**Hand-over after the site visit: follow-me cargo cart**

The customer runs several assembly halls and moves parts between them by hand trolley. They want an electric cargo cart that follows a walking person, repeats a taught route, and can also be driven by a hand control. They will run the carts themselves and repair them with their own fitters, who have ordinary hand tools. We expect to build 300 a year.

**Load.** 120 kg, mostly 600 x 400 mm crates stacked up to 500 mm high. The flat load area must be at least 650 x 500 mm, no more than 550 mm above the floor.

**Size.** The marked lanes between racks limit the cart to 600 mm wide when it runs straight. The goods lift allows 1,100 mm of length. The hand control should sit between 900 and 1,150 mm high. Ready to run, the cart may weigh 70 kg at most.

**Driving.** At least 6 km/h on the level, fully loaded. The halls are joined by short ramps of 8 degrees and have door sills 30 mm high. It must cover 15 km of loaded driving between charges. The site's chargers are 24 V, and the drive rating is 600 W in total.

**Surroundings.** Concrete floors, dusty, and damp after washing.

**People.** It works among pedestrians and will be assessed to ISO 3691-4. It must stop when its front touches someone, have an emergency stop within reach, and hold itself on the ramp without power. If it dies in a lane, one person must be able to push it away.

**Repair.** Two fitters should change the batteries within 30 minutes. A failed drive should come out without dismantling the rest of the running gear.

---

**What the ramp and the sill ask**

I size for the limits: 70 kg of cart and 120 kg of load, 190 kg or 1,864 N. With a rolling resistance of 2 %, the 8 degree ramp needs 1,864 x (0.139 + 0.02) = 296 N. At 6 km/h that is about 490 W, inside the 600 W rating.

The sill is harder. A 230 mm wheel meets a 30 mm edge with a lever of 77 mm. With about 620 N on each driven wheel, a climb from standstill takes 48 N m per wheel.

**Two driven wheels, and where they sit**

A steered axle needs its own actuator and cannot turn on the spot. Two independently driven wheels steer by their speed difference. Putting them mid-length with casters at both ends would need suspension, or a sill would lift them off the floor. I put them at the rear, 549 mm behind the deck's front face, with two 160 mm casters in front. About two-thirds of the weight then rests on the driven wheels. Two small wheels at the tail catch a backward tip.

**Getting from 4,200 to 168 rpm**

Two 300 W motors at 4,200 rpm give 0.68 N m each. A reduction of 25 gives 168 rpm, or 2.0 m/s on a 230 mm tyre, and about 16 N m after gear losses. The ramp needs 296 x 0.115 / 2 = 17 N m per wheel, slightly over the steady rating but well under the 40 N m peak.

A worm would do this in one stage, but it wastes power and resists being pushed. One spur stage would need a 425-tooth wheel. I use two stages of 17 to 85 teeth, modules 1 and 1.25, with the motor parallel to the axle and 50 mm ahead of it. At peak, the last mesh carries 40 / 0.053 = 753 N. That bends the pinion's teeth at about 753 / (14 x 1.25 x 0.30) = 143 MPa, or 179 when the brake holds its full 50 N m, moderate for case-hardened 16MnCr5.

The wheel seat is 17 mm in diameter, and 620 N acts 34 mm outboard of its shoulder: 44 MPa, or about 130 with the notches of shoulder and keyway, against some 400 that 42CrMo4 bears in rotating bending. A spring-applied 2 N m brake on each motor holds 50 N m at the wheel, where the ramp asks about 15. A latching lever releases it for pushing.

**A deck that leaves the scanner its view**

The laser scanner sees 270 degrees and hangs under the deck's front, looking through the gap above the shroud. Four corner posts would put two in that view. One central post and two tail posts all stand in its blind sector.

The post stands 63 mm behind the deck's middle and 297 mm ahead of the tail, so it carries 360/297 = 1.2 times the payload while the tail holds the deck down. With the stack right at the front it carries 535/297 = 1.8 times, 2.1 kN or 10 MPa against 235. The two bearers overhang forward: that stack's 1,177 N at 238 mm gives 280 N m, about 21 MPa in two 30 x 60 sections, against 170.

The deck, mast and tail are sawn from slotted 6063 profile. A welded deck would need fewer joints, but fitters can replace a bent rail or add a rack with a saw, a drill, a tap and slot nuts.

**The welded base**

A bent 30 x 2 tube in S355 runs round the batteries into a 50 x 30 cross tube. Two 5 mm plates hang from that and carry the drives. Each wheel's load acts 106 mm outside its plate, which makes 66 N m. The cross tube above and a 20 mm strut below, 135 mm apart, resist this with about 490 N. With the stack at the front, 530 N on each caster bends the main tube by 177 N m at the cross tube: 153 MPa even without its gusset, against 355. Caster sockets are bored, the seat socket reamed and the drives' dowel holes finished after welding, so distortion does not reach the fits.

**Touching someone**

A rubber pad on a 25 x 4 spring-steel strip slides back 10.3 mm on two rods. The rods have play to yaw, so a blow at one tip still works. Two springs give 24 N at first contact. Cams on the rods force open the break contacts of sealed IP67 switches. A steel brace behind the drop post takes heavy knocks into the main tube.

The stop loop runs through the brake-release switches, both stop buttons, bumper switches and two force-guided relays. It feeds the brake coils, the contactor and the driver's enable input directly, so opening it drops all of them.

**Processes for 300 carts**

Gear cases, covers and rims are sand-cast in A356 with draft, and machined at seats and joint faces. Sheet parts are laser-cut. The shroud is vacuum-formed from 4 mm ABS, so its flanks lean 3 degrees. Moulds suit the repeated parts: four caster hub halves and four corner guards per cart, and one fender shape for both sides. Control boxes, bumper caps and trims are printed in PA12 and need no tools.

Motors, brakes, encoders, tyres, batteries, scanner, joystick, driver and switches are bought, as repair stock should be.

**Cables that let the deck come off**

Two 12 V, 26 Ah batteries feed a 100 A fuse, a battery plug, an 80 A breaker and the contactor in 10 mm2 cable. Only two leads rise to the deck: a 12-core trunk and the logic supply. Both end in keyed plugs under the electronics tray and pass through the shroud's grommets. The breaker's knob stands above the shroud and isolates the batteries from outside.

**Assembly and service**

The frame takes the drives, bumper, casters, batteries and power parts, then the shroud. The deck drops into its socket; tail, mast, deck sheet, lashing eyes and the tail's stop box follow.

To reach the batteries, the fitters part two plugs and remove the seat bolt and two tail screws. They lift off the deck with mast and tail, then remove three shroud screws. Each battery weighs 8 kg and has a handle. With the shroud off, a drive draws out sideways after its wheel, lever, leads and four bolts.

**Check against the brief**

- **Payload, 120 kg:** met at rest, by calculation at the post, bearers, main tube and wheel seats. Over a sill, I estimate that the casters' lower swivel bearings come near their static rating; to be tested.
- **Crate stack:** the centre of mass lies some 157 mm ahead of the axle and 570 mm up, which balances at 15 degrees. The ramp plus a 1 m/s2 start uses 14. On an estimated centre of mass that is too close to call, even with the stack in the middle of the deck: ramp starts must be made gentler, and tested; missed further back, as a stack 100 mm nearer the tail balances at only 9 degrees. An emergency stop while backing down the ramp is also to be tested: the brakes can pull 870 N at the floor, and 1,846 x 157 / 570 = 508 N is enough to lift the casters. The tail wheels hang 37 mm clear, which passes sill and ramp foot and catches at about 12 degrees; 30 mm higher, they would catch only after about 21. They catch a tip but do not prevent it, so a lashing strap comes with each cart: hooked into an eye at each end of the deck, it holds the stack in the middle. The controller must limit backing to 0.3 m/s, which is still to be programmed. Stopped dead from that, the centre of mass can rise 0.3² / (2 x 9.81) = 4.6 mm, and on the ramp it takes 591 x (1 - cos 7.4°) = 4.9 mm to tip. So slow, the cart cannot back over a sill and has to take it forwards.
- **Load area and height:** met, a flat sheet of 702 x 588 mm at 482 mm.
- **Hand control:** met, stick top at 1,024 mm.
- **Width, 600 mm:** 600 mm as drawn running straight, with nothing left for tolerances, so the end rails must be sawn shorter by their sum. In a tight turn a caster can swing 52 mm beyond the deck.
- **Length:** met, 960 mm. The deeper bumper may add 140 mm at most.
- **Mass:** the parts add up to about 64 kg, under 70 but over my 55 kg budget; to be weighed with the deeper bumper and the second scanner.
- **Speed:** met, 7.3 km/h at rated motor speed.
- **24 V and 600 W:** met, if the site's chargers give no more than about 2.5 A, as they feed the batteries through a 4 A fuse. What do they give? More would need a larger socket, lead and fuses.
- **Ramp:** torque met on short ramps; motor heating to be tested.
- **Sill, 30 mm:** missed from standstill: 48 N m against 40 at each driven wheel, and about 770 N of push against 696 when both casters meet the sill. It needs a run-up of about 0.5 m/s, to be tested. More torque would slip, as the edge asks a grip of 77 / 85 = 0.9. May the sills get wedges 215 mm long, making them 8 degree ramps?
- **Range, 15 km:** traction needs about 260 Wh and electronics 120, from 624 nominal. To be tested; long stops with the key on eat into it.
- **Following and taught routes:** scanner, encoders and computer are in place; the software has to be written, then tested.
- **Dust and damp:** gear cases and bumper switches are sealed; the whole cart is to be tested.
- **Touch stop:** partly missed. The bumper works only at a crawl, as 10 mm is too short at speed, where the scanner must stop the cart. The joystick's guard leads the bumper by 25 mm, so it can touch a standing person first, and it has no switch. A deeper, soft switching bumper must replace the sliding strip, ahead of the guard even when pressed in; its depth and the speed near people have to be worked out together.
- **ISO 3691-4:** missed so far. The scanner carries no safety rating, which is the main risk. A safety-rated one, wired into the stop loop, must be added at the front and scan below 200 mm, as the present beam at 367 mm passes over a person lying on the floor; it is larger and dearer, and the present one stays for following and routes. So low, a beam meets the ramp 200 / 0.14 = 1,430 mm ahead, so stopping distance and speed there are to be checked. Nothing detects a person behind the cart, so backing needs a protective device of its own.
- **Emergency stop:** partly missed. Two buttons in series are within reach, but both sit below the 600 mm from which ISO 13850 wants them: one must move up the mast, the other up a longer upright. The one on the deck's front is low at 450 mm and out of reach from the tail, so a second sits 560 mm up on the right side of the tail upright. Below the deck a rear post would keep a hand from it, so the upright ends 128 mm above the sheet. That side has a single slot, and the box is held there by two of its four feet.
- **Holding and pushing:** holding met by brake torque, 50 N m against 15 per wheel; tyre grip on a damp ramp and pushing force with both levers latched to be tested.
- **Repair:** drive removal met, as the casters and the other drive stay in place, but deck and shroud must come off first: the gear case reaches 28 mm above the shroud's lower edge. Both jobs take only hexagon keys, spanners, a socket and a blade for the hub cap. The 30-minute battery change is to be timed. Lifting the deck for both jobs is a weak spot.

The model that follows does not have the deeper bumper, the safety-rated scanner, the protection for backing, the higher stop buttons and the shorter end rails yet. Its release waits for all of these and for the tipping tests; the wedges wait for your answer.

design.py (build123d, millimetres) builds the pieces and their assembly, and ends with product, the parts list, where each made piece names the folder of its shop programs. Its other words: bodies: what moves as one, the first standing still; joins: how the copies of a body hold; joints: a tree, each at 0 in the pose drawn; stops: copies that meet at the end of a range; couples: gears, screws, belts and cables; followers: pushed along until they touch; rolls: how it runs on the floor; springs: their two ends; cables: drawn only; order: each copy with the way it comes from, and how far; show: about six seconds of the product at work; along: threaded on before the wire is fixed; carries: the load of its use; yearly: how many are made in a year; spec: the ratings, loads, sizes and flows of such a product; drives: what moves each axis; tools: tool points with their payload. Part 1 of 5:

FILE: design.py
"""Follow-me cargo cart: a power-chair base with two geared wheel drives under a deck of slotted aluminium profile.

x runs rearward from the deck's front face, y to the cart's right, z up from the floor.
"""

import functools
import math

from build123d import *


# Slotted profile, 30 series with 8 mm slots
CELL = 30
SLOT_W, SLOT_LIP, SLOT_ROOM, SLOT_SIDE, SLOT_DEPTH = 8.2, 2.1, 16.5, 3.2, 9
CORE_D, CORNER_R, CORNER_HOLE_D, CORNER_HOLE_AT, PROFILE_WALL = 6.8, 2, 4.2, 11.6, 2
END_TAP, KEY_HOLE_D = 22, 6.5  # M8 in the core, and the hole through which its screw is turned
BRACKET_LEG, BRACKET_T, BRACKET_RIB = 28, 4, 2.5
BRACKET_TAB, BRACKET_TABS_AT = (5, 8, 1.5), (6, 24.5)  # they lie in the slot and keep the joint square
CAP_T = 3
CLEAR = {3: 3.4, 4: 4.5, 5: 5.5, 6: 6.6, 8: 9}  # clearance holes, ISO 273 medium
CLINCH = {4: (5.4, 7.9, 2), 5: (6.4, 8.7, 2), 6: (8.7, 11, 4)}  # self-clinching nuts: hole, body, height

# Deck
DECK_L, DECK_W, DECK_TOP = 750, 600, 480
DECK_MID, DECK_UNDER = DECK_TOP - CELL, DECK_TOP - 2 * CELL
SIDE_Y, BEARER_Y = (DECK_W - CELL) / 2, 90
SIDE_RAIL_L, END_RAIL_L, SIDE_HOLE_AT = DECK_L - 2 * CELL, DECK_W - 2 * CELL, 39
SHEET_L, SHEET_W, SHEET_T, SHEET_R, SHEET_SCREW_X = 702, 588, 2, 8, 335
LASHING_X = (CELL / 2, DECK_L - CELL / 2)  # eyes for the load strap, in the end rails' top slots
SHEET_SCREWS = [(x * SHEET_SCREW_X, s * y) for s in (-1, 1) for y, row in ((SIDE_Y, (-1, 0, 1)), (BEARER_Y, (-1, 1))) for x in row]
GUARD_R, GUARD_WALL, GUARD_PEG, GUARD_PEG_D, GUARD_DRAFT = 14, 2, 10, 6.4, 1

# Mast
POST_L, POST_Y = 440, 255
MAST_X, HEAD_UNDER = -CELL / 2, DECK_UNDER + POST_L
HEAD_TOP, CROSSBAR_L = HEAD_UNDER + CELL, 2 * POST_Y + CELL
HEAD_RAIL_L, HEAD_RAIL_X, HEAD_RAIL_Y = 195, -2 * CELL, -225
LINK_T, LINK_Y, LINK_PITCH = 3, -150, 80
LINK_HOLES = [(x * CELL, s * LINK_PITCH / 2) for x in (-1, 0, 1) for s in (-1, 1)]
LINK_TONGUE, LINK_TONGUE_W = (0, 62), 20  # its screw lies at the head rail's end
BOX_W, BOX_WALL, BOX_R, LID_T, BOX_SCREW_AT, FOOT_OUT, BOX_RIM = 50, 3, 5, 8, 19.5, 10, 1.5
BUTTON_BOX_L, BUTTON_BOX_FOOT, BUTTON_BOX_Y, BUTTON_PITCH = 100, 3, -148, 32
BUTTON_EAR_Y, BUTTON_EAR = LID_T - BUTTON_BOX_L / 2, (34, 11, 24)
STOP_BOX_L, STOP_BOX_FOOT, STOP_BOX_Y = 54, 3, -164
PANEL_HOLE, GLAND_HOLE, GLAND_PITCH, STOP_TRAVEL, BUTTON_TRAVEL = 16.2, 12.3, 21, 4, 1.5
JOY_X, JOY_PLATE_T, JOY_PLATE_W, JOY_PLATE_X, JOY_PIVOT, JOY_TILT = -128, 4, 52, -167, 50, 20
JOY_SCREWS, JOY_PLATE_SCREW_Y, JOY_CABLE_X = (-20, 26), 14, 2  # from the stick's axis
JOY_ROWS = [(-41, 20, 16, 40), (-37, 29, 2, 49), (-27, 34, -4, 52), (-12, 37, -5, 53), (6, 37, -5, 54), (24, 37, -5, 56), (40, 37, 1, 59),
            (56, 36, 18, 64), (73, 35, 29, 70), (90, 33, 38, 76), (102, 29, 46, 78), (108, 21, 54, 73)]  # x, half width, underside, top
JOY_BEAD, JOY_BAND, JOY_BAND_X, JOY_BAND_W = 1, 2, 58, 8
JOY_SOCKET_AT, JOY_SOCKET_D, JOY_SOCKET_L = (55, -18, 24), 18, 20  # for the charger, under the neck
TIE_Z = (502, 804)

# Tail
TAIL_X, TAIL_Z, TAIL_RAIL_L = DECK_L - CELL / 2, 75, 380
REAR_POST_Y, REAR_POST_L = (TAIL_RAIL_L - CELL) / 2, DECK_UNDER - TAIL_Z - CELL / 2
UPRIGHT_L, TAIL_STOP_Z = 550, 560  # it carries the second stop button above the deck
CROSS_PLATE_H, CROSS_PLATE_T = 155, 2
CROSS_PLATE_HOLES = [(s * REAR_POST_Y, t * (CROSS_PLATE_H - CELL) / 2) for s in (-1, 1) for t in (-1, 1)]
TIP_D, TIP_W, TIP_HUB_D, TIP_HUB_L, TIP_BORE, TIP_SLEEVE_L = 75, 24, 22, 29, 12.2, 30
TIP_POCKETS, TIP_POCKET_DEPTH = (12, 16, 5), 8  # number, radius, size

# Welded frame
TUBE_D, TUBE_WALL, TUBE_Z, TUBE_Y, TUBE_X, TUBE_BEND = 30, 2, 212, 170, 56, 70
TUBE_UNDER, TUBE_TOP = TUBE_Z - TUBE_D / 2, TUBE_Z + TUBE_D / 2
SEAT_X, CROSS_W, WELD_LAND = 438, 50, 4
CROSS_L = 2 * (TUBE_Y + WELD_LAND) + TUBE_D
CROSS_FRONT, CROSS_REAR = SEAT_X - CROSS_W / 2, SEAT_X + CROSS_W / 2
GUSSET_T, GUSSET = 3, [(-190, 0), (-190, -3), (0, -35), (27, -27), (47, -4), (47, 0)]  # from the cross tube's lower front edge
SWIVEL_X, SWIVEL_Y, OUTRIGGER_W, OUTRIGGER_R, VENT_D = 36, 229, 25, 3, 5
OUTRIGGER_WAY = Vector(SWIVEL_X - TUBE_X - TUBE_BEND, SWIVEL_Y - TUBE_Y + TUBE_BEND, 0)
OUTRIGGER_L = OUTRIGGER_WAY.length - TUBE_BEND
SOCKET_D, SOCKET_BORE, SOCKET_Z, SOCKET_L, SOCKET_TOP_SEAT = 40, 31, 182, 60, 19
LUG_T, LUG_R, LUG_HOLES = 5, 11, [(46, 152), (100, 120)]
LUG_L = math.dist(*LUG_HOLES)
BRACE_FOOT, BRACE_TOP, BRACE_SCREW_Z, BRACE_KEY_D = 72, TUBE_Z - 6, 116, 14  # behind the bumper's drop post
PLATE_T, PLATE_W = 5, 130  # motor plates: thickness, and their outer faces from the middle
TIE_L, TIE_SCREW_Y, TIE_SLOT = 280, 90, (150, 16)
STRUT_AT, STRUT_D, STRUT_WALL = (30, -38), 20, 1.5  # about the axle; with the shelf it keeps the wheels upright
SHELF_X, SHELF_L, SHELF_Z, SHELF_T, SHELF_WINDOW = 520, 80, 172, 2, (44, 106)
SEAT_SOCKET_D, SEAT_SOCKET_WALL, SEAT_SOCKET_BORE, SEAT_SOCKET_L, SEAT_SOCKET_HOLE = 38.1, 3.25, 32, 145, 8.4  # 1 1/2 inch tube, reamed after welding
SEAT_RELIEF_D, SEAT_RELIEF_L = 32.5, 15  # the reamer runs out in it
SEAT_SLIT_W, SEAT_SLIT_L, SEAT_BOLT_Z, SEAT_LEAD_IN = 4, 62, 360, 1
SEAT_POST_D, SEAT_POST_WALL, SEAT_SHANK_D, SEAT_SHANK_L, SEAT_SHOULDER = 33.7, 4, SEAT_SOCKET_BORE - 0.2, SEAT_SOCKET_L + 2, 4  # 1 inch pipe, turned for the socket
SEAT_PLATE_L, SEAT_PLATE_W, SEAT_PLATE_T, SEAT_PAD_W, SEAT_WAIST = 80, 206, 3, 30, (50, 110)
SEAT_RIB_L, SEAT_RIB_H, SEAT_RIB_FLAT, SEAT_RIB_END, SEAT_RIB_RELIEF = 200, 32, 40, 8, (30, 5)
SEAT_PLATE_HOLES = [(s * 30, t * BEARER_Y) for s in (-1, 1) for t in (-1, 1)]
SEAT_POST_L = DECK_UNDER - SEAT_PLATE_T - TUBE_TOP  # it stands on the cross tube
COLLAR_L, COLLAR_W, COLLAR_T, COLLAR_SCREW_Y = 90, 50, 3, 36
STAY_W, STAY_T, STAY_L, STAY_SCREW_X, STAY_Z = 18, 4, 35, 63, 203
TRAY_X, TRAY_W, TRAY_Z, TRAY_T, TRAY_SIDE_H = TUBE_X + TUBE_D / 2, 182, 130, 1.5, 25
TRAY_SPAN, TRAY_TOP, HANGER_Z = CROSS_FRONT - TRAY_X, TRAY_Z + TRAY_T, TRAY_Z - TRAY_T
TRAY_L, TRAY_WINDOW, WINDOW_R = TRAY_SPAN - 4 * TRAY_T, (116, 136), 15
HANGER_W, HANGER_H, HANGER_FOOT, HANGER_WINDOW, HANGER_WINDOW_Z = 170, 93, 24, (110, 44), 44
BUMPER_LEAD_D, TUBE_TIE_X = 4, (135, 205)
BATTERY_L, BATTERY_W, BATTERY_H, BATTERY_GAP, POLE_X, POLE_Y, POLE_H = 166, 175, 125, 2, 68, 65, 4  # 12 V 26 Ah block
BATTERY_X, BATTERY_TOP = TRAY_X + TRAY_SPAN / 2, TRAY_TOP + BATTERY_H
BATTERY_PAD, BATTERY_PAD_R, BATTERY_PAD_Z = (150, 20, 4), 3, 208  # sponge rubber, squeezed to 3 between hangers and batteries

# Casters
CASTER_D, CASTER_W, TRAIL = 160, 42, 43
FORK_TOP, FORK_T, FORK_IN, FORK_L, FORK_AXLE_HOLE = 176, 4, 26, 44, 8.4
FORK_LEG = [(-22, -44), (-5, -84), (36, -112), (57, -107), (63, -84), (48, -45), (22, -19)]  # ends and middles of its three arcs
FORK_WINDOW = [(22, -68, 7), (17, -39, 4), (7, -45, 4)]
STEM_D, STEM_COLLAR_D, STEM_COLLAR, STEM_FILLET, STEM_PILOT_D, STEM_TAP = 15, 20, SOCKET_Z - FORK_TOP, 0.5, 10, 14
STEM_FLANGE_D, STEM_FLANGE, DISC_D, DISC_T, DISC_RECESS_D, DISC_RECESS = 30, 4, 34, 2, 30, 0.5
SWIVEL_BEARING, STEM_WASHER_T, STEM_WAVE_T = "6202", 2, 0.5
RELIEF_D, RELIEF_W = 7.7, 2.5  # undercut behind an M10 thread
HUB_D, HUB_SEAT_D, HUB_W, HUB_WALL, HUB_SCREW_R = 108, 100, 21, 3, 33
HUB_BOSS, HUB_BORE, SPACER_D, SPACER_BORE, SHIELD_D, STEM_SPACER_D = 20, 21.96, 12, 8.4, 21, 19

# Drives
AXLE_X, WHEEL_D = 549, 230
AXLE_Z = WHEEL_D / 2
PINION_Z, WHEEL_Z, MODULE_1, MODULE_2, BACKLASH = 17, 85, 1, 1.25, 0.08
MOTOR_AT, MOTOR_D, MOTOR_L, MOTOR_SPIGOT, MOTOR_PCD = (-50, 0), 86, 86, 32, 60
CENTRES_1, CENTRES_2 = MODULE_1 * (PINION_Z + WHEEL_Z) / 2, MODULE_2 * (PINION_Z + WHEEL_Z) / 2
LAY_ANGLE = math.acos((CENTRES_2**2 + MOTOR_AT[0] ** 2 - CENTRES_1**2) / (2 * CENTRES_2 * MOTOR_AT[0]))
LAY_AT = (CENTRES_2 * math.cos(LAY_ANGLE), CENTRES_2 * math.sin(LAY_ANGLE))
CASE_BACK, CASE_FLOOR, CASE_FACE, CASE_WALL, CAST_DRAFT = PLATE_W, 144, 178, 5, 1.5
CASE_LOBES = [(0, 0, 63), (*LAY_AT, 52), (*MOTOR_AT, 44)]
BOSS_R, SMALL_BOSS_R, BOSS_OUT, DOWEL_D = 8, 7, 3, 4
COVER_TOP, COVER_SPOT, COVER_SPOT_D, LAY_BOSS_TOP, OUT_BOSS_TOP, LAY_BOSS_D, OUT_BOSS_D = 186, 184.5, 11, 191, 200, 40, 54
SEAL_D, SEAL_W, SEAL_LIP_D, SEAL_TRACK_D, SEAL_LEAD_IN = 35, 7, 22, 19.9, 0.8  # for a seal 20 x 35 x 7 to DIN 3760; its track is h11
END_FLOAT, SEAT_PLAY, LEAD_IN = 0.25, 0.012, 0.5  # the outer rings slide in H7 seats
COVER_TAP, MOTOR_SINK, DOWEL_DEPTH = 11, 11.2, 5.5
MOUNT_DOWELS, MOUNT_DOWEL_D, MOUNT_DOWEL_DEPTH, MOUNT_DOWEL_HOLE = [(50, -28), (-10, 86)], 6, 7.5, 6.05
GEAR_1_AT, GEAR_1_W, GEAR_1_BORE, GEAR_1_HOLES = 146, 12, 14, (6, 25.5, 21)  # holes: number, radius, size
GEAR_2_AT, GEAR_2_W, GEAR_2_BORE, GEAR_2_HOLES = 161, 14, 22, (6, 33.5, 28)
GEAR_2_HUB_D, GEAR_2_LAND_D, GEAR_2_LAND = 34, 27, 0.5  # only the land touches the bearing
PINION_2_END, TIGHT, PEG_TIGHT = 176, 0.011, 0.09
LAY_JOURNAL_D = 12.008  # k5
LAY_STEPS = [(LAY_JOURNAL_D, 136), (GEAR_1_BORE + 2 * TIGHT, CASE_FLOOR), (MODULE_2 * (PINION_Z + 2), GEAR_1_AT + GEAR_1_W), (15, PINION_2_END), (LAY_JOURNAL_D, CASE_FACE), (0, 186)]  # diameter, start
RIM_AT, SEAT_L, WHEEL_SEAT_D, SHAFT_END = 203, 45, 17, 266  # 17 mm wheel seat with a 6 mm key and an M10 end
RING_T = 1.5  # the hub bears on a steel ring, as the shaft's shoulder would sink into it
OUT_STEPS = [(17 + TIGHT, 134), (22, CASE_FLOOR), (28, GEAR_2_AT - 5), (GEAR_2_BORE + TIGHT, GEAR_2_AT), (20 + TIGHT, CASE_FACE - 0.3), (SEAL_TRACK_D, CASE_FACE + 12.5),
             (WHEEL_SEAT_D - 0.03, RIM_AT - RING_T), (10, RIM_AT + SEAT_L), (0, SHAFT_END)]
KEYS = {"Layshaft key": (5, 10, 3, 2.3, 152), "Gear key": (6, 14, 3.5, 2.8, 169), "Wheel key": (6, 40, 3.5, 2.8, 225)}  # DIN 6885: width, length, depth in shaft and hub, place
KEY_TIGHT = 0.02  # key seats in the shafts are P9
BEARINGS = {"608": (8, 22, 7, 12.5), "6000": (10, 26, 8, 15), "6001": (12, 28, 8, 17.1), "6003": (17, 35, 10, 22.8), "6004": (20, 42, 12, 27), "6202": (15, 35, 11, 21.4)}  # bore, outside, width, inner ring
BRAKE_D, BRAKE_L, BRAKE_PCD, ENCODER_L, ENCODER_PITCH = 70, 26, 60, 11, 40
RELEASE_D, RELEASE_BORE, RELEASE_Z, RELEASE_LUG = 86, 66, (11, 23.5), 20  # the lug's width is in degrees
LEVER_Z, LEVER_L, LEVER_SPLAY, LEVER_SWING = 16, 120, 20, 25

# Drive wheels
RIM_D, RIM_W, RIM_SEAT_D, RIM_LIP, RIM_HUB_L, CAP_D, SPOKES, WHEEL_TURN = 168, 67, 158, 5, 46, 42, 5, 4
RIM_INSIDE = [(16, 0), (18, 34), (27, 42), (28, 53), (74, 50), (75, 0)]  # radius and height from hub to barrel
RIM_FACE = [(78, RIM_W), (73, 58), (50, 62.5), (26, 64)]
WINDOW = [(70, -19), (70, 18), (46, 10), (38, 0), (46, -11)]  # along and across its spoke line
WINDOW_FLARE = [(73, -23), (70, 30), (36, 18), (27, 7), (42, -14)]
CAP_SKIRT, CAP_LIP, CAP_LIP_D, CAP_RISE, CAP_BORE, CAP_PLAY = 18.8, 1.2, 44, 3.5, 32, 0.1  # a blade gets under its lip
CAP_GROOVE_D, CAP_GROOVE_AT, CAP_GROOVE_W = 38.7, 9, 2.7  # for an O-ring 38 x 2, squeezed by 17%
RIM_RIBS, RIM_RIB_AT, RIM_RIB_R = 15, 78, (2.5, 3.9)  # they bite into the tyre's bore
CLAMP_D, CLAMP_BORE, CLAMP_T, CLAMP_SCREW_R, CLAMP_BOSS_R, CLAMP_TAP, BEAD_SQUEEZE = 176, 126, 3, 70, (6.5, 7.7), 12, 1.5
TYRE_SHOULDER, TREAD_BLOCKS, TYRE_STRETCH, WHEEL_WASHER_D, WHEEL_WASHER_T = 17, 40, 1.8, 26, 4

# Shroud and fenders
SHROUD_SHEET, SHROUD_WALL, SHROUD_DRAFT, SHROUD_STEPS = 4, 2.8, 3, 3
SHROUD_RIM_Z, SHROUD_WAIST_Z, SHROUD_TOP_Z, SHROUD_SIDE_Y, PLATEAU_D = 200, 240, 306, 193, 124
# From the nose round to the tail: x and y of the wall, height and radius of its shoulder, and x, y, z of the ridge that the roof rises to
SHROUD_SPOKES = [
    (7, 0, 306, 15, 250, 0, 306), (7, 11, 306, 15, 250, 9, 306), (7, 21, 306, 16, 250, 18, 306), (8, 32, 290, 16, 250, 27, 301),
    (8, 42, 289, 16, 250, 35, 301), (9, 51, 289, 16, 250, 43, 301), (10, 60, 290, 16, 250, 51, 301), (11, 72, 306, 16, 255, 59, 305),
    (12, 84, 306, 16, 265, 66, 305), (14, 100, 305, 16, 280, 72, 304), (16, 116, 299, 16, 295, 78, 303), (19, 132, 276, 16, 310, 84, 302),
    (34, 140, 270, 17, 325, 90, 302), (66, 141, 269, 20, 340, 96, 302), (115, 147, 267, 20, 356, 102, 302), (213, 167, 265, 19, 374, 108, 303),
    (325, 187, 263, 20, 395, 113, 304), (385, SHROUD_SIDE_Y, 260, 20, 418, 116, 304), (430, SHROUD_SIDE_Y, 250, 16, 440, 116, 303), (470, SHROUD_SIDE_Y, 262, 12, 460, 112, 300),
    (505, SHROUD_SIDE_Y, 264, 12, 475, 103, 295), (532, SHROUD_SIDE_Y, 254, 14, 486, 91, 290), (553, SHROUD_SIDE_Y, 240, 14, 494, 77, 287), (562, 168, 230, 11, 500, 60, 285),
    (568, 120, 228, 11, 505, 42, 285), (573, 60, 230, 11, 508, 21, 285), (573, 0, 230, 11, 508, 0, 285)]
SHROUD_EDGE = [(-10, 222), (20, 222), (20, 244), (40, 244), (336, 235), (380, 225), (420, SHROUD_RIM_Z), (640, SHROUD_RIM_Z)]
SEAT_HOLE_D, TRUNK_HOLE, FEED_HOLE, PLUG_HOLE_D, KEY_WAY_D = 42, (SEAT_X, 66), (421, -74), 30, 14  # the plugs pass their grommets
WELL_X, WELL_L, WELL_W, WELL_R, WELL_Z, WELL_DRAFT, WELL_BLEND = 418, 96, 190, 40, 297, 40, 4  # a shallow well round the seat socket, out of which the leads rise
SHROUD_SCREWS = [(STAY_SCREW_X, 0, SHROUD_TOP_Z), (SEAT_X, -COLLAR_SCREW_Y, WELL_Z), (SEAT_X, COLLAR_SCREW_Y, WELL_Z)]
TRIM_PLAN, TRIM_Z, TRIM_T, TAPE_T = [(0, 74), (318, 70), (160, 100), (30, 126), (0, 126)], 275, 1.5, 0.15
FENDER_R, FENDER_W, FENDER_T, FENDER_ARC, FENDER_TURN = 153, 60, 2.5, 95, 4.5
FENDER_FLANGE_R, FENDER_LIP_R, FENDER_DROP, FENDER_EDGE = 121, 127, 6, 7
FENDER_SCREW_R, FENDER_SCREW_ANGLES = 131, (14, 37)

# Bumper
MEMBER_X, MEMBER_L, ADAPTER_T = TUBE_X - TUBE_D / 2 - CELL / 2, 264, 5
ADAPTER_Z = TUBE_UNDER - LUG_T - ADAPTER_T
MEMBER_UNDER, MEMBER_SCREW_Y, DROP_L = ADAPTER_Z - CELL, (83, 122), 110
ADAPTER_OUTLINE = [(11, 135), (36, 165), (60, 165), (112, 132), (112, 108), (60, 100), (40, 60)]
CHANNEL_X, CHANNEL_W, CHANNEL_L, CHANNEL_Z, CHANNEL_T, CHANNEL_DEPTH = -107, 38, 424, 102, 2.5, 30
CHANNEL_H, ARM_L, ARM_TOP, ARM_SCREW_X = CHANNEL_T + CHANNEL_DEPTH, MEMBER_X - CELL / 2 - CHANNEL_X + CHANNEL_W / 2, 98, 7
ARM_Z = ARM_TOP - CELL / 2
YOKE_L, YOKE_W, YOKE_T, YOKE_WEB, YOKE_GROOVE, YOKE_SCREW_Y, YOKE_GLAND_D = 170, 40, 10, CHANNEL_Z - ARM_TOP, CELL + 0.1, 75, 20
TOP_PLATE_L, TOP_PLATE_W, TOP_PLATE_T, TOP_PLATE_X, TOP_SCREW_X, TOP_SCREW_Y = 450, 48, 2, -110, -128, 217
BUNG_L, BUNG_PLAY, BUNG_EAR_T, BUNG_BOSS_X, BUNG_BOSS_D, BUNG_BOSS_H = 14, 0.2, 4.5, -10, 11, 14  # the plug in each end of the channel
BUNG_CLAW_AT, BUNG_CLAW_D, BUNG_CLAW_T, BUNG_CLAW_OUT = (2, 13), 20, 3, 7
STRIP_X, STRIP_T, STRIP_H, STRIP_FLAT, STRIP_R, STRIP_ANGLE, STRIP_TIP, PAD_T = -138, 4, 25, 384, 120, 42, 18, 13
PAD_R, TIP_CAP_L, TIP_CAP_WALL, TIP_CAP_PLAY = 6, 14, 1.5, 0.25
ROD_D, ROD_L, ROD_Y, ROD_Z = 7.5, 54, 150, CHANNEL_Z + 15
ROD_SLOT = (11, 8)  # in the rear wall: the bar yaws freely when one tip is struck
STRIP_CURL = STRIP_R - math.sqrt(STRIP_R**2 - ((CHANNEL_L - STRIP_FLAT) / 2) ** 2)
BUMPER_TRAVEL = round(CHANNEL_X - CHANNEL_W / 2 - STRIP_X - STRIP_CURL, 1)  # until the strip meets the channel's corners
BUSH_D, BUSH_L, BUSH_FLANGE, CLIP_D, CLIP_T, WASHER_T = 10, 4, 1, 6, 0.7, 1.6
CLIP_X = CHANNEL_X - CHANNEL_W / 2 + CHANNEL_T + BUSH_FLANGE
CAM_D, CAM_L, CAM_FLOOR, CAM_BORE, CAM_POCKET, CAM_LAND, CAM_RAMP, CAM_NECK_D = 22, 18, 3, 7.6, 12.5, 6, 30, 15  # the ramp in degrees
SPRING_D, SPRING_WIRE, SPRING_COILS, SPRING_FREE = 12, 1, 7, 38
SPRING_X = CLIP_X + CLIP_T + CAM_FLOOR
SPRING_L = CHANNEL_X + CHANNEL_W / 2 - CHANNEL_T - WASHER_T - SPRING_X
SWITCH_W, SWITCH_L, SWITCH_T, SWITCH_PITCH, SWITCH_FRONT, SWITCH_TAIL = 30, 50, 16, 20, 8, 6  # a compact limit switch, about its two holes
SWITCH_REACH, SWITCH_TRAVEL, PLUNGER_D, ROLLER_D = 30.5, 5, 8, 12  # it trips after 1 mm, and its break contact is forced open after 2.2
SWITCH_Y, SWITCH_Z = ROD_Y - CAM_NECK_D / 2 - SWITCH_REACH, ROD_Z - SWITCH_T / 2
SWITCH_HOLES = [(s * SWITCH_PITCH / 2, 0) for s in (-1, 1)]
BLOCK_L, BLOCK_H = 32, SWITCH_Z - CHANNEL_Z - CHANNEL_T

# Electrics
BAY_X, BAY_L, BAY_W, BAY_T, BAY_END_W, BAY_END_H, BAY_SCREW_X = 190, 290, 206, 2, 146, 56, 120
BAY_Z = DECK_UNDER - BAY_T
GROMMET_HOLE, GROMMET_LIP, GROMMETS = 25, 3, [(-75, 57), (-75, -57)]
BULKHEADS = {"Trunk": (20, (122, 50)), "Supply": (16, (122, -50))}  # round keyed sockets between base and deck: thread, place
BULKHEAD_FRONT, BULKHEAD_BACK, BULKHEAD_PLUG_END = 11.5, 7.5, 40
BOARD_X, BOARD_L, BOARD_W, BOARD_T, BOARD_LIFT = 47, 110, 120, 1.6, 8
BOARD_HOLES = [(s * 50, t * 55) for s in (-1, 1) for t in (-1, 1)]
# Sockets on the control board: place, number of pins
SOCKETS = {"supply": (47, -36, 2), "base": (46, 26, 12), "joystick": (24, -51, 6), "stop box": (-28, -51, 8), "computer": (-48, 30, 4), "scanner": (-48, -30, 2), "tail stop": (-20, 51, 4)}
COMPUTER_X, COMPUTER_SCREWS = -51, [(s * 29, t * 24) for s in (-1, 1) for t in (-1, 1)]
SCANNER_X, SCANNER_SCREWS = -114, [(s * 19, s * 19) for s in (-1, 1)]
DRIVER_SCREWS, RELAY_Y, JUNCTION_Y, EAR_X = [(s * 25, t * 67) for s in (-1, 1) for t in (-1, 1)], -98, 98, 28
SHELF_HOLES = DRIVER_SCREWS + [(s * EAR_X, y) for s in (-1, 1) for y in (RELAY_Y, JUNCTION_Y)]
PLUG_X, PLUG_Y, PLUG_SIZE, PLUG_POLES, PLUG_HOLES = 412, 118, (107, 47, 21), 21, [(14, 0), (40, 0)]  # 120 A two-pole battery plug
BREAKER_X, BREAKER_Y, BREAKER_SIZE, BREAKER_SHIFT, BREAKER_HOLES = 378, -143, (72, 36, 38), 25, [(49, s * 26) for s in (-1, 1)]  # about its knob
KNOB_D, KNOB_Z, KNOB_H, KNOB_TRAVEL, KNOB_NECK_D, KNOB_NECK_L, KNOB_STEM_D = 20, 81, 5, 6, 10, 22, 6
FUSE_X, FUSE_Y, FUSE_H, FUSE_HOLES = 452, -54, 22, [(s * 21, 0) for s in (-1, 1)]
RESISTOR_Y, RESISTOR_SIZE = -82, (28, 16, 16)
LUG_END, BARREL_D, BOOT_END, BOOT_BARB, LINK_FUSE_SIZE, LINK_LUG_TURN = 22, 8, 27, 0.5, (50, 20, 20), 30  # from a battery's pole

X, Y, Z = Vector(1, 0, 0), Vector(0, 1, 0), Vector(0, 0, 1)
ON_FLOOR = (Align.CENTER, Align.CENTER, Align.MIN)
HANGING = (Align.CENTER, Align.CENTER, Align.MAX)


def polar(centre, radius, degrees):
    return centre[0] + radius * math.cos(math.radians(degrees)), centre[1] + radius * math.sin(math.radians(degrees))


def round_lobe(lobe, degrees):
    return polar(CASE_LOBES[lobe], CASE_LOBES[lobe][2] + BOSS_OUT, degrees)


MOUNT_BOSSES = [round_lobe(0, -65), round_lobe(0, -10), round_lobe(0, 45), round_lobe(1, 95)]
COVER_BOSSES = [round_lobe(0, -37), round_lobe(1, 125), round_lobe(2, 178), round_lobe(2, 245)]
DOWEL_BOSSES = [round_lobe(0, 18), round_lobe(1, 180)]
JACK_BOSSES = [round_lobe(0, -100), round_lobe(1, 62)]  # two cover screws turned into these lift the cover off its gasket
MOTOR_SCREWS = [polar(MOTOR_AT, MOTOR_PCD / 2, a) for a in (60, 180, 300)]
CLAMP_SCREWS = [polar((0, 0), CLAMP_SCREW_R, (k + 0.5) * 360 / SPOKES) for k in range(SPOKES)]


# ---------------------------------------------------------------- shared features

def hull(*circles):
    """The face round circles (x, y, r), which are listed counter-clockwise."""
    pairs = list(zip(circles, circles[1:] + circles[:1]))
    turns = [math.degrees(math.atan2(b[1] - a[1], b[0] - a[0]) - math.acos((a[2] - b[2]) / math.dist(a[:2], b[:2]))) for a, b in pairs]
    edges = []
    for k, (a, b) in enumerate(pairs):
        sweep_angle = (turns[k] - turns[k - 1]) % 360
        edges.append(Edge.make_three_point_arc(*(polar(a, a[2], turns[k - 1] + sweep_angle * t) for t in (0, 0.5, 1))))
        edges.append(Edge.make_line(polar(a, a[2], turns[k]), polar(b, b[2], turns[k])))
    return Face(Wire(edges))


def turned(*outline):
    """The solid that an outline of (radius, height) sweeps about z; (radius, height, r) arrives by an arc of radius r."""
    with BuildPart() as body:
        with BuildSketch(Plane.XZ):
            with BuildLine():
                for a, b in zip(outline, outline[1:] + outline[:1]):
                    RadiusArc(a[:2], b[:2], b[2]) if len(b) > 2 else Line(a[:2], b[:2])
            make_face()
        revolve(axis=Axis.Z)
    return body.part


def rod(d, z0, z1, at=(0, 0)):
    return Solid.make_cylinder(d / 2, abs(z1 - z0), Plane((*at[:2], min(z0, z1))))


def sleeve(d, bore, z0, z1):
    return turned((bore / 2, z0), (d / 2, z0), (d / 2, z1), (bore / 2, z1))


def shaft_outline(steps, edge=0.5):
    """(radius, height) along a stepped shaft, with a chamfer on each outer corner; a step down that is lower than the chamfer is a cone."""
    points, sizes = [], [0, *(d for d, _ in steps)]
    for (d, z), before in zip(steps, sizes):
        if d > before:
            points += [(before / 2, z), (d / 2 - edge, z), (d / 2, z + edge)]
        else:
            points += [(before / 2, z - edge), *[(before / 2 - edge, z)] * (before - d > 2 * edge), (d / 2, z)]
    return points


def led_in(d, mouth, floor, at=(0, 0), edge=LEAD_IN):
    """A bore with a chamfer at its mouth."""
    return Pos(*at) * turned((0, mouth), (d / 2 + edge, mouth), (d / 2, mouth + math.copysign(edge, floor - mouth)), (d / 2, floor), (0, floor))


def ring_of(holes):
    """The places of a ring of holes: number, radius, size."""
    count, radius, _ = holes
    return [polar((0, 0), radius, (k + 0.5) * 360 / count) for k in range(count)]


def plate(length, width, thickness, radius, holes=()):
    """A flat piece about the origin with round corners; holes: (diameter, places)."""
    with BuildPart() as flat:
        with BuildSketch():
            RectangleRounded(length, width, radius)
            for d, places in holes:
                with Locations(*places):
                    Circle(d / 2, mode=Mode.SUBTRACT)
        extrude(amount=thickness)
    return flat.part


def folded(width, height, t, length):
    """A channel along x that stands on z = 0 and opens upward, bent at a radius of one thickness."""
    with BuildPart() as channel:
        with BuildSketch(Plane.YZ):
            with Locations((0, height)):
                RectangleRounded(width, 2 * height, 2 * t)
                RectangleRounded(width - 2 * t, 2 * (height - t), t, mode=Mode.SUBTRACT)
                Rectangle(width, height, align=(Align.CENTER, Align.MIN), mode=Mode.SUBTRACT)
        extrude(amount=length / 2, both=True)
    return channel.part


@functools.cache
def gear_face(module, teeth):
    """Involute teeth of 20 degrees, the first on +x."""
    pitch = module * teeth / 2
    base, tip, root = pitch * math.cos(math.radians(20)), pitch + module, pitch - 1.25 * module
    roll = lambda r: math.tan(math.acos(min(base / r, 1))) - math.acos(min(base / r, 1))
    half = lambda r: math.degrees((math.pi * module / 2 - BACKLASH) / (2 * pitch) + roll(pitch) - roll(r))
    low, step, edges = max(base, root), 360 / teeth, []
    for k in range(teeth):
        at = lambda r, side, turn=k * step: polar((0, 0), r, turn + side * half(r))
        for side in (-1, 1):
            edges.append(Edge.make_three_point_arc(at(low, side), at((low + tip) / 2, side), at(tip, side)))
            if low > root:
                edges.append(Edge.make_line(at(root, side), at(low, side)))
        edges += [Edge.make_line(at(tip, -1), at(tip, 1)), Edge.make_line(at(root, 1), at(root, -1, (k + 1) * step))]
    return Face(Wire(edges))


def key_seat(name, shaft_d):
    """The pocket of a parallel key in a shaft along z, on the +x side."""
    width, length, depth, _, z = KEYS[name]
    with BuildPart() as pocket:
        with BuildSketch(Plane.YZ.offset(shaft_d / 2 - depth)):
            with Locations((0, z)):
                SlotOverall(length, width - KEY_TIGHT, rotation=90)
        extrude(amount=depth + 1)
    return pocket.part


def keyway(name, bore, z0, z1):
    width, _, _, depth, _ = KEYS[name]
    return Solid.make_box(bore / 2 + depth, width, z1 - z0, Plane((0, -width / 2, z0)))


# ---------------------------------------------------------------- slotted profiles

def cell_centres(cells):
    return [((k - (cells - 1) / 2) * CELL, 0) for k in range(cells)]


@functools.cache
def profile_section(cells):
    half, under, floor = CELL / 2, CELL / 2 - SLOT_LIP, CELL / 2 - SLOT_DEPTH
    foot = SLOT_ROOM / 2 - (under - SLOT_SIDE - floor)
    slot = [(foot, floor), (SLOT_ROOM / 2, under - SLOT_SIDE), (SLOT_ROOM / 2, under), (SLOT_W / 2, under), (SLOT_W / 2, half)]
    slot += [(-x, y) for x, y in slot[::-1]]
    neck = half - SLOT_ROOM / 2 - PROFILE_WALL
    room = [(SLOT_DEPTH, foot), (neck, foot + SLOT_DEPTH - neck), (neck, half - PROFILE_WALL)]
    room += [(-x, y) for x, y in room[::-1]]
    centres = cell_centres(cells)
    with BuildSketch() as section:
        RectangleRounded(cells * CELL, CELL, CORNER_R)
        for turn, places in ((0, centres), (180, centres), (90, centres[:1]), (270, centres[-1:])):
            with Locations(*places):
                Polygon(*slot, align=None, rotation=turn, mode=Mode.SUBTRACT)
        with Locations(*centres):
            Circle(CORE_D / 2, mode=Mode.SUBTRACT)
        with GridLocations(2 * (centres[-1][0] + CORNER_HOLE_AT), 2 * CORNER_HOLE_AT, 2, 2):
            Circle(CORNER_HOLE_D / 2, mode=Mode.SUBTRACT)
        for x, _ in centres[1:]:
            with Locations((x - half, 0)):
                Polygon(*room, *[(-u, -v) for u, v in room], align=None, mode=Mode.SUBTRACT)
    return section.sketch


# Each profile: cells, length, ends tapped M8, and places of the key holes
PROFILES = {
    "Side rail": (2, SIDE_RAIL_L, (), (SIDE_HOLE_AT, SIDE_RAIL_L - SIDE_HOLE_AT)),
    "End rail": (2, END_RAIL_L, (), (END_RAIL_L / 2 - BEARER_Y, END_RAIL_L / 2 + BEARER_Y)),
    "Bearer": (2, SIDE_RAIL_L, (0, 1), ()),
    "Mast post": (1, POST_L, (), ()),
    "Crossbar": (1, CROSSBAR_L, (), ()),
    "Head rail": (2, HEAD_RAIL_L, (), ()),
    "Rear post": (1, REAR_POST_L, (), ()),
    "Tail rail": (1, TAIL_RAIL_L, (0, 1), ()),
    "Upright": (4, UPRIGHT_L, (), ()),
    "Cross member": (1, MEMBER_L, (), (MEMBER_L / 2,)),
    "Drop post": (1, DROP_L, (1,), (ARM_Z - MEMBER_UNDER + DROP_L,)),
    "Bumper arm": (1, ARM_L, (0,), ())}
CROSS_HOLE_D = {name: KEY_HOLE_D for name in PROFILES} | {"Drop post": CLEAR[8]}  # the bumper arm's screw passes right through the drop post


def profile(name):
    cells, length, tapped, key_holes = PROFILES[name]
    with BuildPart() as bar:
        extrude(profile_section(cells), length)
        for centre in cell_centres(cells):
            for end in tapped:
                add(rod(8, end * length, abs(end * length - END_TAP), centre), mode=Mode.SUBTRACT)
            for z in key_holes:
                with Locations((*centre, z)):
                    Cylinder(CROSS_HOLE_D[name] / 2, CELL, rotation=(90, 0, 0), mode=Mode.SUBTRACT)
    return bar.part


def make_side_rail():
    return profile("Side rail")


def make_end_rail():
    return profile("End rail")


def make_bearer():
    return profile("Bearer")


def make_mast_post():
    return profile("Mast post")


def make_crossbar():
    return profile("Crossbar")


def make_head_rail():
    return profile("Head rail")


def make_rear_post():
    return profile("Rear post")


def make_tail_rail():
    return profile("Tail rail")


def make_upright():
    return profile("Upright")


def make_cross_member():
    return profile("Cross member")


def make_drop_post():
    return profile("Drop post")


def make_bumper_arm():
    return profile("Bumper arm")


# ---------------------------------------------------------------- deck, mast and tail

def make_deck_sheet():
    return plate(SHEET_L, SHEET_W, SHEET_T, SHEET_R, [(CLEAR[4], SHEET_SCREWS)])


def guard_body(inset):
    with BuildPart() as body:
        with BuildSketch():
            RectangleRounded(2 * (CELL - inset), CELL - 2 * inset, 0.6)
        extrude(amount=inset - CELL, taper=GUARD_DRAFT)
        with BuildSketch(Plane.YZ) as side:
            Polygon((-CELL, 1), (-CELL, inset - CELL), (CELL / 2 - inset - CELL * math.tan(math.radians(GUARD_DRAFT)) + 0.1, inset - CELL), (CELL / 2 - inset + 0.1, 1), align=None)
            fillet(side.vertices().group_by(Axis.Y)[0].sort_by(Axis.X)[-1], GUARD_R - inset)
        extrude(amount=2 * CELL, both=True, mode=Mode.INTERSECT)
    return body.part


def make_corner_guard():
    """Its two hollow pegs are glued into the cores of an end rail."""
    r, floor = GUARD_PEG_D / 2, GUARD_WALL - CELL
    with BuildPart() as guard:
        add(guard_body(0))
        add(guard_body(GUARD_WALL), mode=Mode.SUBTRACT)
        with Locations(*cell_centres(2)):
            add(turned((0, floor - 1), (r + 0.4, floor - 1), (r, GUARD_PEG), (r - 1.1, GUARD_PEG), (r - 1.5, floor), (0, floor)))
    return guard.part


def make_cross_plate():
    return plate(TAIL_RAIL_L, CROSS_PLATE_H, CROSS_PLATE_T, 4, [(CLEAR[6], CROSS_PLATE_HOLES)])


def make_link_plate():
    with BuildPart() as flat:
        with BuildSketch():
            RectangleRounded(3 * CELL - 4, LINK_PITCH + CELL, 4)
            with Locations(LINK_TONGUE):
                RectangleRounded(LINK_TONGUE_W, LINK_TONGUE_W + 4, 4)
            with Locations(*LINK_HOLES, LINK_TONGUE):
                Circle(CLEAR[6] / 2, mode=Mode.SUBTRACT)
        extrude(amount=LINK_T)
    return flat.part


def make_joystick_plate():
    with BuildPart() as flat:
        with BuildSketch():
            with Locations((JOY_PLATE_X / 2, 0)):
                RectangleRounded(-JOY_PLATE_X, JOY_PLATE_W, 4)
            with Locations((MAST_X, -JOY_PLATE_SCREW_Y), (MAST_X, JOY_PLATE_SCREW_Y)):
                Circle(CLEAR[6] / 2, mode=Mode.SUBTRACT)
            with Locations(*[(JOY_X + x, 0) for x in JOY_SCREWS]):
                Circle(CLEAR[5] / 2, mode=Mode.SUBTRACT)
            with Locations((JOY_X + JOY_CABLE_X, 0)):
                Circle(10, mode=Mode.SUBTRACT)
        extrude(amount=JOY_PLATE_T)
    return flat.part


def make_plate_guard():
    """A soft-edged nose round the front of the joystick plate; the origin lies on the plate's underside at the stick's axis."""
    nose = JOY_PLATE_X - JOY_X
    with BuildPart() as guard:
        with BuildSketch(Plane.XZ) as side:
            Polygon((nose - 13, -10), (4, -10), (7, -5), (7, 0), (nose, 0), (nose, JOY_PLATE_T), (nose - 4, 17), (nose - 13, 15), align=None)
            fillet(side.vertices().filter_by(lambda v: v.X < nose - 2 and v.Y > 0), 4)
            fillet(side.vertices().filter_by(lambda v: v.X < nose - 2 and v.Y < 0), 9)
        extrude(amount=JOY_PLATE_W / 2, both=True)
        with BuildSketch(Plane.XY.offset(-10)):
            with Locations((nose - 13, 0)):
                RectangleRounded(60, JOY_PLATE_W, 9, align=(Align.MIN, Align.CENTER))
        extrude(amount=30, mode=Mode.INTERSECT)
        add(rod(CLEAR[5], -10, 0, (JOY_SCREWS[0], 0)), mode=Mode.SUBTRACT)
        add(rod(11, -10, -4, (JOY_SCREWS[0], 0)), mode=Mode.SUBTRACT)
        with BuildSketch(), Locations((JOY_CABLE_X + 5, 0)):
            SlotCenterToCenter(10, 10)  # for the joystick's lead
        extrude(amount=-10, mode=Mode.SUBTRACT)
    return guard.part


def box_feet(length):
    return [(s * CELL / 2, t * (length / 2 + FOOT_OUT)) for s in (-1, 1) for t in (-1, 1)]


def box_body(length, foot):
    """A square case on a flange, open toward -y for its lid, with a raised rim at its far end."""
    mouth = Plane((0, LID_T - length / 2, foot + BOX_W / 2), x_dir=X, z_dir=Y)
    with BuildPart() as case:
        add(plate(BOX_W, length + 2 * FOOT_OUT + 14, foot, 4, [(CLEAR[6], box_feet(length))]))
        with BuildSketch(mouth):
            RectangleRounded(BOX_W, BOX_W, BOX_R)
            with Locations((0, BOX_W / 2)):
                Rectangle(BOX_W, 2 * BOX_R)
        extrude(amount=length - LID_T)
        with BuildSketch(mouth.offset(length - 2 * LID_T)):
            RectangleRounded(BOX_W + 2 * BOX_RIM, BOX_W + 2 * BOX_RIM, BOX_R + BOX_RIM)
        extrude(amount=LID_T)
        split(bisect_by=Plane.XY)
        with BuildSketch(mouth):
            with Locations((0, BOX_WALL / 2)):
                RectangleRounded(BOX_W - 2 * BOX_WALL, BOX_W - BOX_WALL, BOX_R - BOX_WALL)
        extrude(amount=length - LID_T - BOX_WALL, mode=Mode.SUBTRACT)
        with BuildSketch(mouth):
            with GridLocations(2 * BOX_SCREW_AT + 2, 2 * BOX_SCREW_AT + 2, 2, 2):
                RectangleRounded(8.9, 8.9, 4.4)
        extrude(amount=14)
        with BuildSketch(mouth):
            with GridLocations(2 * BOX_SCREW_AT, 2 * BOX_SCREW_AT, 2, 2):
                Circle(1.15)
        extrude(amount=12, mode=Mode.SUBTRACT)
    return case.part


BUTTON_GLANDS, STOP_GLANDS = [(0, 0)], [(0, GLAND_PITCH / 2), (0, -GLAND_PITCH / 2)]  # on the far end, from its middle


def gland_holes(length, foot, places):
    return [Solid.make_cylinder(GLAND_HOLE / 2, BOX_WALL, Plane((x, length / 2, foot + BOX_W / 2 + z), z_dir=-Y)) for x, z in places]


def make_button_box():
    top = BUTTON_BOX_FOOT + BOX_W
    with BuildPart() as case:
        add(box_body(BUTTON_BOX_L, BUTTON_BOX_FOOT))
        add([rod(PANEL_HOLE, top - 5, top, (0, s * BUTTON_PITCH / 2)) for s in (-1, 1)], mode=Mode.SUBTRACT)
        add(gland_holes(BUTTON_BOX_L, BUTTON_BOX_FOOT, BUTTON_GLANDS), mode=Mode.SUBTRACT)
        with Locations((BOX_W / 2 - 1, BUTTON_EAR_Y, 0)):
            Box(*BUTTON_EAR, align=Align.MIN)  # for the bracket on the crossbar
        add(Solid.make_cylinder(3.5, BUTTON_EAR[1], Plane((MAST_X - HEAD_RAIL_X, BUTTON_EAR_Y, CELL / 2), z_dir=Y)), mode=Mode.SUBTRACT)  # for an M6 insert
    return case.part


def make_stop_box(glands=STOP_GLANDS):
    top = STOP_BOX_FOOT + BOX_W
    with BuildPart() as case:
        add(box_body(STOP_BOX_L, STOP_BOX_FOOT))
        add(rod(PANEL_HOLE, top - 5, top), mode=Mode.SUBTRACT)
        add(gland_holes(STOP_BOX_L, STOP_BOX_FOOT, glands), mode=Mode.SUBTRACT)
    return case.part


def make_tail_stop_box():
    """With a single lead."""
    return make_stop_box(STOP_GLANDS[1:])


def make_box_lid():
    with BuildPart() as lid:
        with BuildSketch():
            RectangleRounded(BOX_W - 0.6, BOX_W - 0.6, BOX_R)
        extrude(amount=LID_T)
        fillet(lid.edges().group_by(Axis.Z)[-1], 1)
        with BuildSketch():
            Rectangle(BOX_W - 2 * BOX_WALL, BOX_W - 2 * BOX_WALL)
            with GridLocations(2 * BOX_SCREW_AT + 2, 2 * BOX_SCREW_AT + 2, 2, 2):
                RectangleRounded(12, 12, 3, mode=Mode.SUBTRACT)
        extrude(amount=LID_T - BOX_WALL, mode=Mode.SUBTRACT)
        with Locations((0, 0, LID_T)), GridLocations(2 * BOX_SCREW_AT, 2 * BOX_SCREW_AT, 2, 2):
            CounterBoreHole(1.6, 3.1, LID_T / 2)
    return lid.part


def tip_outline():
    r, edge, face = TIP_D / 2, TIP_W / 2 - 1, TIP_HUB_L - TIP_W
    return [(TIP_BORE / 2, 0), (TIP_HUB_D / 2, 0), (TIP_HUB_D / 2, face), (r - edge, face), (r, face + edge, -edge), (r, TIP_HUB_L - edge), (r - edge, TIP_HUB_L, -edge), (TIP_BORE / 2, TIP_HUB_L)]


def make_anti_tip_wheel():
    with BuildPart() as wheel:
        add(turned(*tip_outline()))
        add([rod(TIP_POCKETS[2], TIP_HUB_L - TIP_POCKET_DEPTH, TIP_HUB_L, at) for at in ring_of(TIP_POCKETS)], mode=Mode.SUBTRACT)
    return wheel.part


def make_anti_tip_sleeve():
    return sleeve(SPACER_D, SPACER_BORE, 0, TIP_SLEEVE_L)


def make_electronics_tray():
    """Closes the bay between the bearers from below."""
    with BuildPart() as tray:
        add(folded(BAY_L, BAY_END_H, BAY_T, BAY_END_W), rotation=(0, 0, 90))
        Box(BAY_L - 4 * BAY_T, BAY_W, BAY_T, align=ON_FLOOR)
        for d, places in bay_holes():
            add([rod(d, 0, BAY_T, at) for at in places], mode=Mode.SUBTRACT)
    return tray.part


def bay_holes():
    shifted = lambda places, x: [(x + u, v) for u, v in places]
    return [(CLEAR[6], [(s * BAY_SCREW_X, t * BEARER_Y) for s in (-1, 1) for t in (-1, 1)]), (GROMMET_HOLE, GROMMETS), (4.2, shifted(BOARD_HOLES, BOARD_X)),
            (CLEAR[3], shifted(COMPUTER_SCREWS, COMPUTER_X) + shifted(SCANNER_SCREWS, SCANNER_X)), *((d + 0.2, [at]) for d, at in BULKHEADS.values())]


def make_control_board():
    return plate(BOARD_L, BOARD_W, BOARD_T, 3, [(3.2, BOARD_HOLES)])

# ---------------------------------------------------------------- welded frame

def make_main_tube():
    with BuildPart() as tube:
        with BuildLine() as path:
            FilletPolyline((CROSS_FRONT, -TUBE_Y), (TUBE_X, -TUBE_Y), (TUBE_X, TUBE_Y), (CROSS_FRONT, TUBE_Y), radius=TUBE_BEND)
        with BuildSketch(Plane((CROSS_FRONT, -TUBE_Y, 0), z_dir=-X)):
            Circle(TUBE_D / 2)
            Circle(TUBE_D / 2 - TUBE_WALL, mode=Mode.SUBTRACT)
        sweep(path=path.wire())
    return tube.part


def box_tube(w, h, z0, z1):
    with BuildPart() as tube:
        with BuildSketch(Plane.XY.offset(z0)):
            RectangleRounded(w, h, OUTRIGGER_R)
            RectangleRounded(w - 2 * TUBE_WALL, h - 2 * TUBE_WALL, OUTRIGGER_R - TUBE_WALL, mode=Mode.SUBTRACT)
        extrude(amount=z1 - z0)
    return tube.part


def make_cross_tube():
    with BuildPart() as tube:
        add(box_tube(CROSS_W, TUBE_D, -CROSS_L / 2, CROSS_L / 2))
        for at, way in cross_vents():
            add(Solid.make_cylinder(VENT_D / 2, 2 * TUBE_WALL, Plane(at, z_dir=way)), mode=Mode.SUBTRACT)
    return tube.part


def cross_vents():
    """They let the air out of the main tube while it is welded."""
    return [((-CROSS_W / 2, 0, s * TUBE_Y), (1, 0, 0)) for s in (-1, 1)]


def make_cross_cap():
    """Welded into each end of the cross tube and into the foot of the bumper brace, which it keeps square."""
    return plate(CROSS_W - 2 * TUBE_WALL, TUBE_D - 2 * TUBE_WALL, TUBE_WALL, OUTRIGGER_R - TUBE_WALL, [(VENT_D, [(0, 0)])])


def make_frame_gusset():
    """Under each leg of the main tube and across the cross tube; it more than doubles the section at their weld."""
    with BuildPart() as flat:
        with BuildSketch() as outline:
            Polygon(*GUSSET, align=None)
            fillet(outline.vertices().filter_by(lambda v: v.Y < -10), 20)
        extrude(amount=GUSSET_T)
    return flat.part


OUTRIGGER_ENDS = (10, OUTRIGGER_L - 16.5)


def make_outrigger():
    """Coped for the main tube at one end and for the caster socket at the other."""
    with BuildPart() as arm:
        add(box_tube(OUTRIGGER_W, OUTRIGGER_W, *OUTRIGGER_ENDS))
        Cylinder(TUBE_D / 2, 2 * OUTRIGGER_W, rotation=(0, 90, 0), mode=Mode.SUBTRACT)
        with Locations((0, 0, OUTRIGGER_L)):
            Cylinder(SOCKET_D / 2, 2 * OUTRIGGER_W, rotation=(90, 0, 0), mode=Mode.SUBTRACT)
        with Locations((0, -OUTRIGGER_W / 2, OUTRIGGER_L / 2)):
            Cylinder(VENT_D / 2, 4 * TUBE_WALL, rotation=(90, 0, 0), mode=Mode.SUBTRACT)
    return arm.part


def make_caster_socket():
    _, seat, width, _ = BEARINGS[SWIVEL_BEARING]
    with BuildPart() as socket:
        add(sleeve(SOCKET_D, SOCKET_BORE, 0, SOCKET_L))
        add([led_in(seat - TIGHT, 0, width), led_in(seat - TIGHT, SOCKET_L, SOCKET_L - SOCKET_TOP_SEAT)], mode=Mode.SUBTRACT)
    return socket.part


def make_frame_lug():
    with BuildPart() as lug:
        with BuildSketch():
            SlotCenterToCenter(LUG_L, 2 * LUG_R)
            with GridLocations(LUG_L, 1, 2, 1):
                Circle(CLEAR[6] / 2, mode=Mode.SUBTRACT)
        extrude(amount=LUG_T)
    return lug.part


def brace_holes():
    """Diameter, wall and height: for two screws in the front wall, and for their key in the rear one."""
    return [(d, side, z) for screw, z in ((8, ARM_Z), (6, BRACE_SCREW_Z)) for d, side in ((CLEAR[screw], -1), (BRACE_KEY_D, 1))]


def make_bumper_brace():
    """Coped under the main tube. The drop post lies against it, so that a blow or a foot on the bumper passes the lugs by."""
    with BuildPart() as brace:
        add(box_tube(TUBE_D, CROSS_W, BRACE_FOOT, BRACE_TOP))
        with Locations((0, 0, TUBE_Z)):
            Cylinder(TUBE_D / 2, 2 * CROSS_W, rotation=(90, 0, 0), mode=Mode.SUBTRACT)
        add([Solid.make_cylinder(d / 2, TUBE_D, Plane((0, 0, z), z_dir=X * side)) for d, side, z in brace_holes()], mode=Mode.SUBTRACT)
    return brace.part


def make_motor_plate():
    """About the axle. It hangs from the cross tube, carries the gear case and runs on to the tail."""
    front, rear, under, top = CROSS_FRONT + 8 - AXLE_X, CROSS_REAR - AXLE_X, TUBE_UNDER - AXLE_Z, TUBE_TOP - AXLE_Z
    tail, low = TAIL_X - CELL / 2 - PLATE_T - AXLE_X, TAIL_Z - AXLE_Z
    with BuildPart() as flat:
        with BuildSketch() as outline:
            Polygon((front, under), (MOTOR_AT[0] - 38, 30), (8, -44), (14, -73), (42, -73), (86, low - 13), (tail, low - 12), (tail, low + 12), (92, 22), (56, 58), (-34, 119), (-58, 119), (rear, top - 4), (rear, under), align=None)
            with Locations(MOTOR_AT):
                Circle(MOTOR_D / 2 + 2, mode=Mode.SUBTRACT)
            fillet(outline.vertices().filter_by(lambda v: v.Y < -70 or v.Y > 115 or 50 < v.X < 100), 10)
            for d, places in ((CLINCH[6][0], MOUNT_BOSSES), (MOUNT_DOWEL_HOLE, MOUNT_DOWELS)):
                with Locations(*places):
                    Circle(d / 2, mode=Mode.SUBTRACT)
            add(hull((44, -6, 9), (26, 30, 9), (19, -6, 9)), mode=Mode.SUBTRACT)
            add(hull((6, 48, 9), (-38, 78, 9), (-60, 70, 9)), mode=Mode.SUBTRACT)
        extrude(amount=PLATE_T)
    return flat.part


def make_axle_strut():
    return sleeve(STRUT_D, STRUT_D - 2 * STRUT_WALL, PLATE_T - PLATE_W, PLATE_W - PLATE_T)


def make_tail_tie():
    with BuildPart() as tie:
        add(plate(TIE_L, CELL + 4, PLATE_T, 3, [(CLEAR[6], [(-TIE_SCREW_Y, 0), (TIE_SCREW_Y, 0)])]))
        with BuildSketch():
            SlotOverall(*TIE_SLOT)
        extrude(amount=PLATE_T, mode=Mode.SUBTRACT)
    return tie.part


def make_shelf():
    with BuildPart() as shelf:
        add(plate(SHELF_L, 2 * (PLATE_W - PLATE_T), SHELF_T, 2, [(CLINCH[4][0], SHELF_HOLES)]))
        add(plate(*SHELF_WINDOW, SHELF_T, 10), mode=Mode.SUBTRACT)  # air for the motor driver
    return shelf.part


def seat_bolt_hole(d):
    return Solid.make_cylinder(d / 2, 2 * SEAT_SOCKET_D, Plane((-SEAT_SOCKET_D, 0, SEAT_BOLT_Z - TUBE_TOP), z_dir=X))


def make_seat_socket():
    """Slit on both sides: the cross bolt draws it shut on the greased post."""
    with BuildPart() as socket:
        add(rod(SEAT_SOCKET_D, 0, SEAT_SOCKET_L))
        add([led_in(SEAT_SOCKET_BORE, SEAT_SOCKET_L, 0, edge=SEAT_LEAD_IN), rod(SEAT_RELIEF_D, 0, SEAT_RELIEF_L), seat_bolt_hole(SEAT_SOCKET_HOLE)], mode=Mode.SUBTRACT)
        with BuildSketch(Plane.XZ), Locations((0, SEAT_SOCKET_L)):
            SlotOverall(2 * SEAT_SLIT_L, SEAT_SLIT_W, rotation=90)
        extrude(amount=SEAT_SOCKET_D, both=True, mode=Mode.SUBTRACT)
    return socket.part


SEAT_SHANK = [(SEAT_SHANK_D / 2 - SEAT_LEAD_IN, 0), (SEAT_SHANK_D / 2, SEAT_LEAD_IN), (SEAT_SHANK_D / 2, SEAT_SHANK_L), (SEAT_POST_D / 2, SEAT_SHANK_L + SEAT_SHOULDER)]


def make_seat_post():
    r, inside = SEAT_POST_D / 2, SEAT_POST_D / 2 - SEAT_POST_WALL
    with BuildPart() as post:
        add(turned((inside, 0), *SEAT_SHANK, (r, SEAT_POST_L), (inside, SEAT_POST_L)))
        add(seat_bolt_hole(CLEAR[8]), mode=Mode.SUBTRACT)
    return post.part


def make_seat_plate():
    """A pad under each bearer, and a waist that holds the post and its ribs."""
    half = [(SEAT_PLATE_L, -SEAT_PLATE_W), (SEAT_PLATE_L, 2 * SEAT_PAD_W - SEAT_PLATE_W), (SEAT_WAIST[0], -SEAT_WAIST[1])]
    half += [(x, -y) for x, y in half[::-1]]
    with BuildPart() as flat:
        with BuildSketch() as outline:
            Polygon(*[(s * x / 2, s * y / 2) for s in (1, -1) for x, y in half], align=None)
            fillet(outline.vertices(), 5)
            with Locations(*SEAT_PLATE_HOLES):
                Circle(CLEAR[6] / 2, mode=Mode.SUBTRACT)
        extrude(amount=SEAT_PLATE_T)
    return flat.part


def make_seat_rib():
    """One before and one behind the post, welded to it and to the seat plate; they carry the load out to the bearers. The notch clears the post's own weld."""
    half = [(SEAT_RIB_L / 2, 0), (SEAT_RIB_L / 2, SEAT_RIB_END), (SEAT_RIB_FLAT / 2, SEAT_RIB_H)]
    with BuildPart() as flat:
        with BuildSketch() as outline:
            Polygon(*half, *[(-x, y) for x, y in half[::-1]], align=None)
            fillet(outline.vertices().filter_by(lambda v: v.Y > 0), 5)
            RectangleRounded(SEAT_RIB_RELIEF[0], 2 * SEAT_RIB_RELIEF[1], 4, mode=Mode.SUBTRACT)
        extrude(amount=SEAT_PLATE_T)
    return flat.part
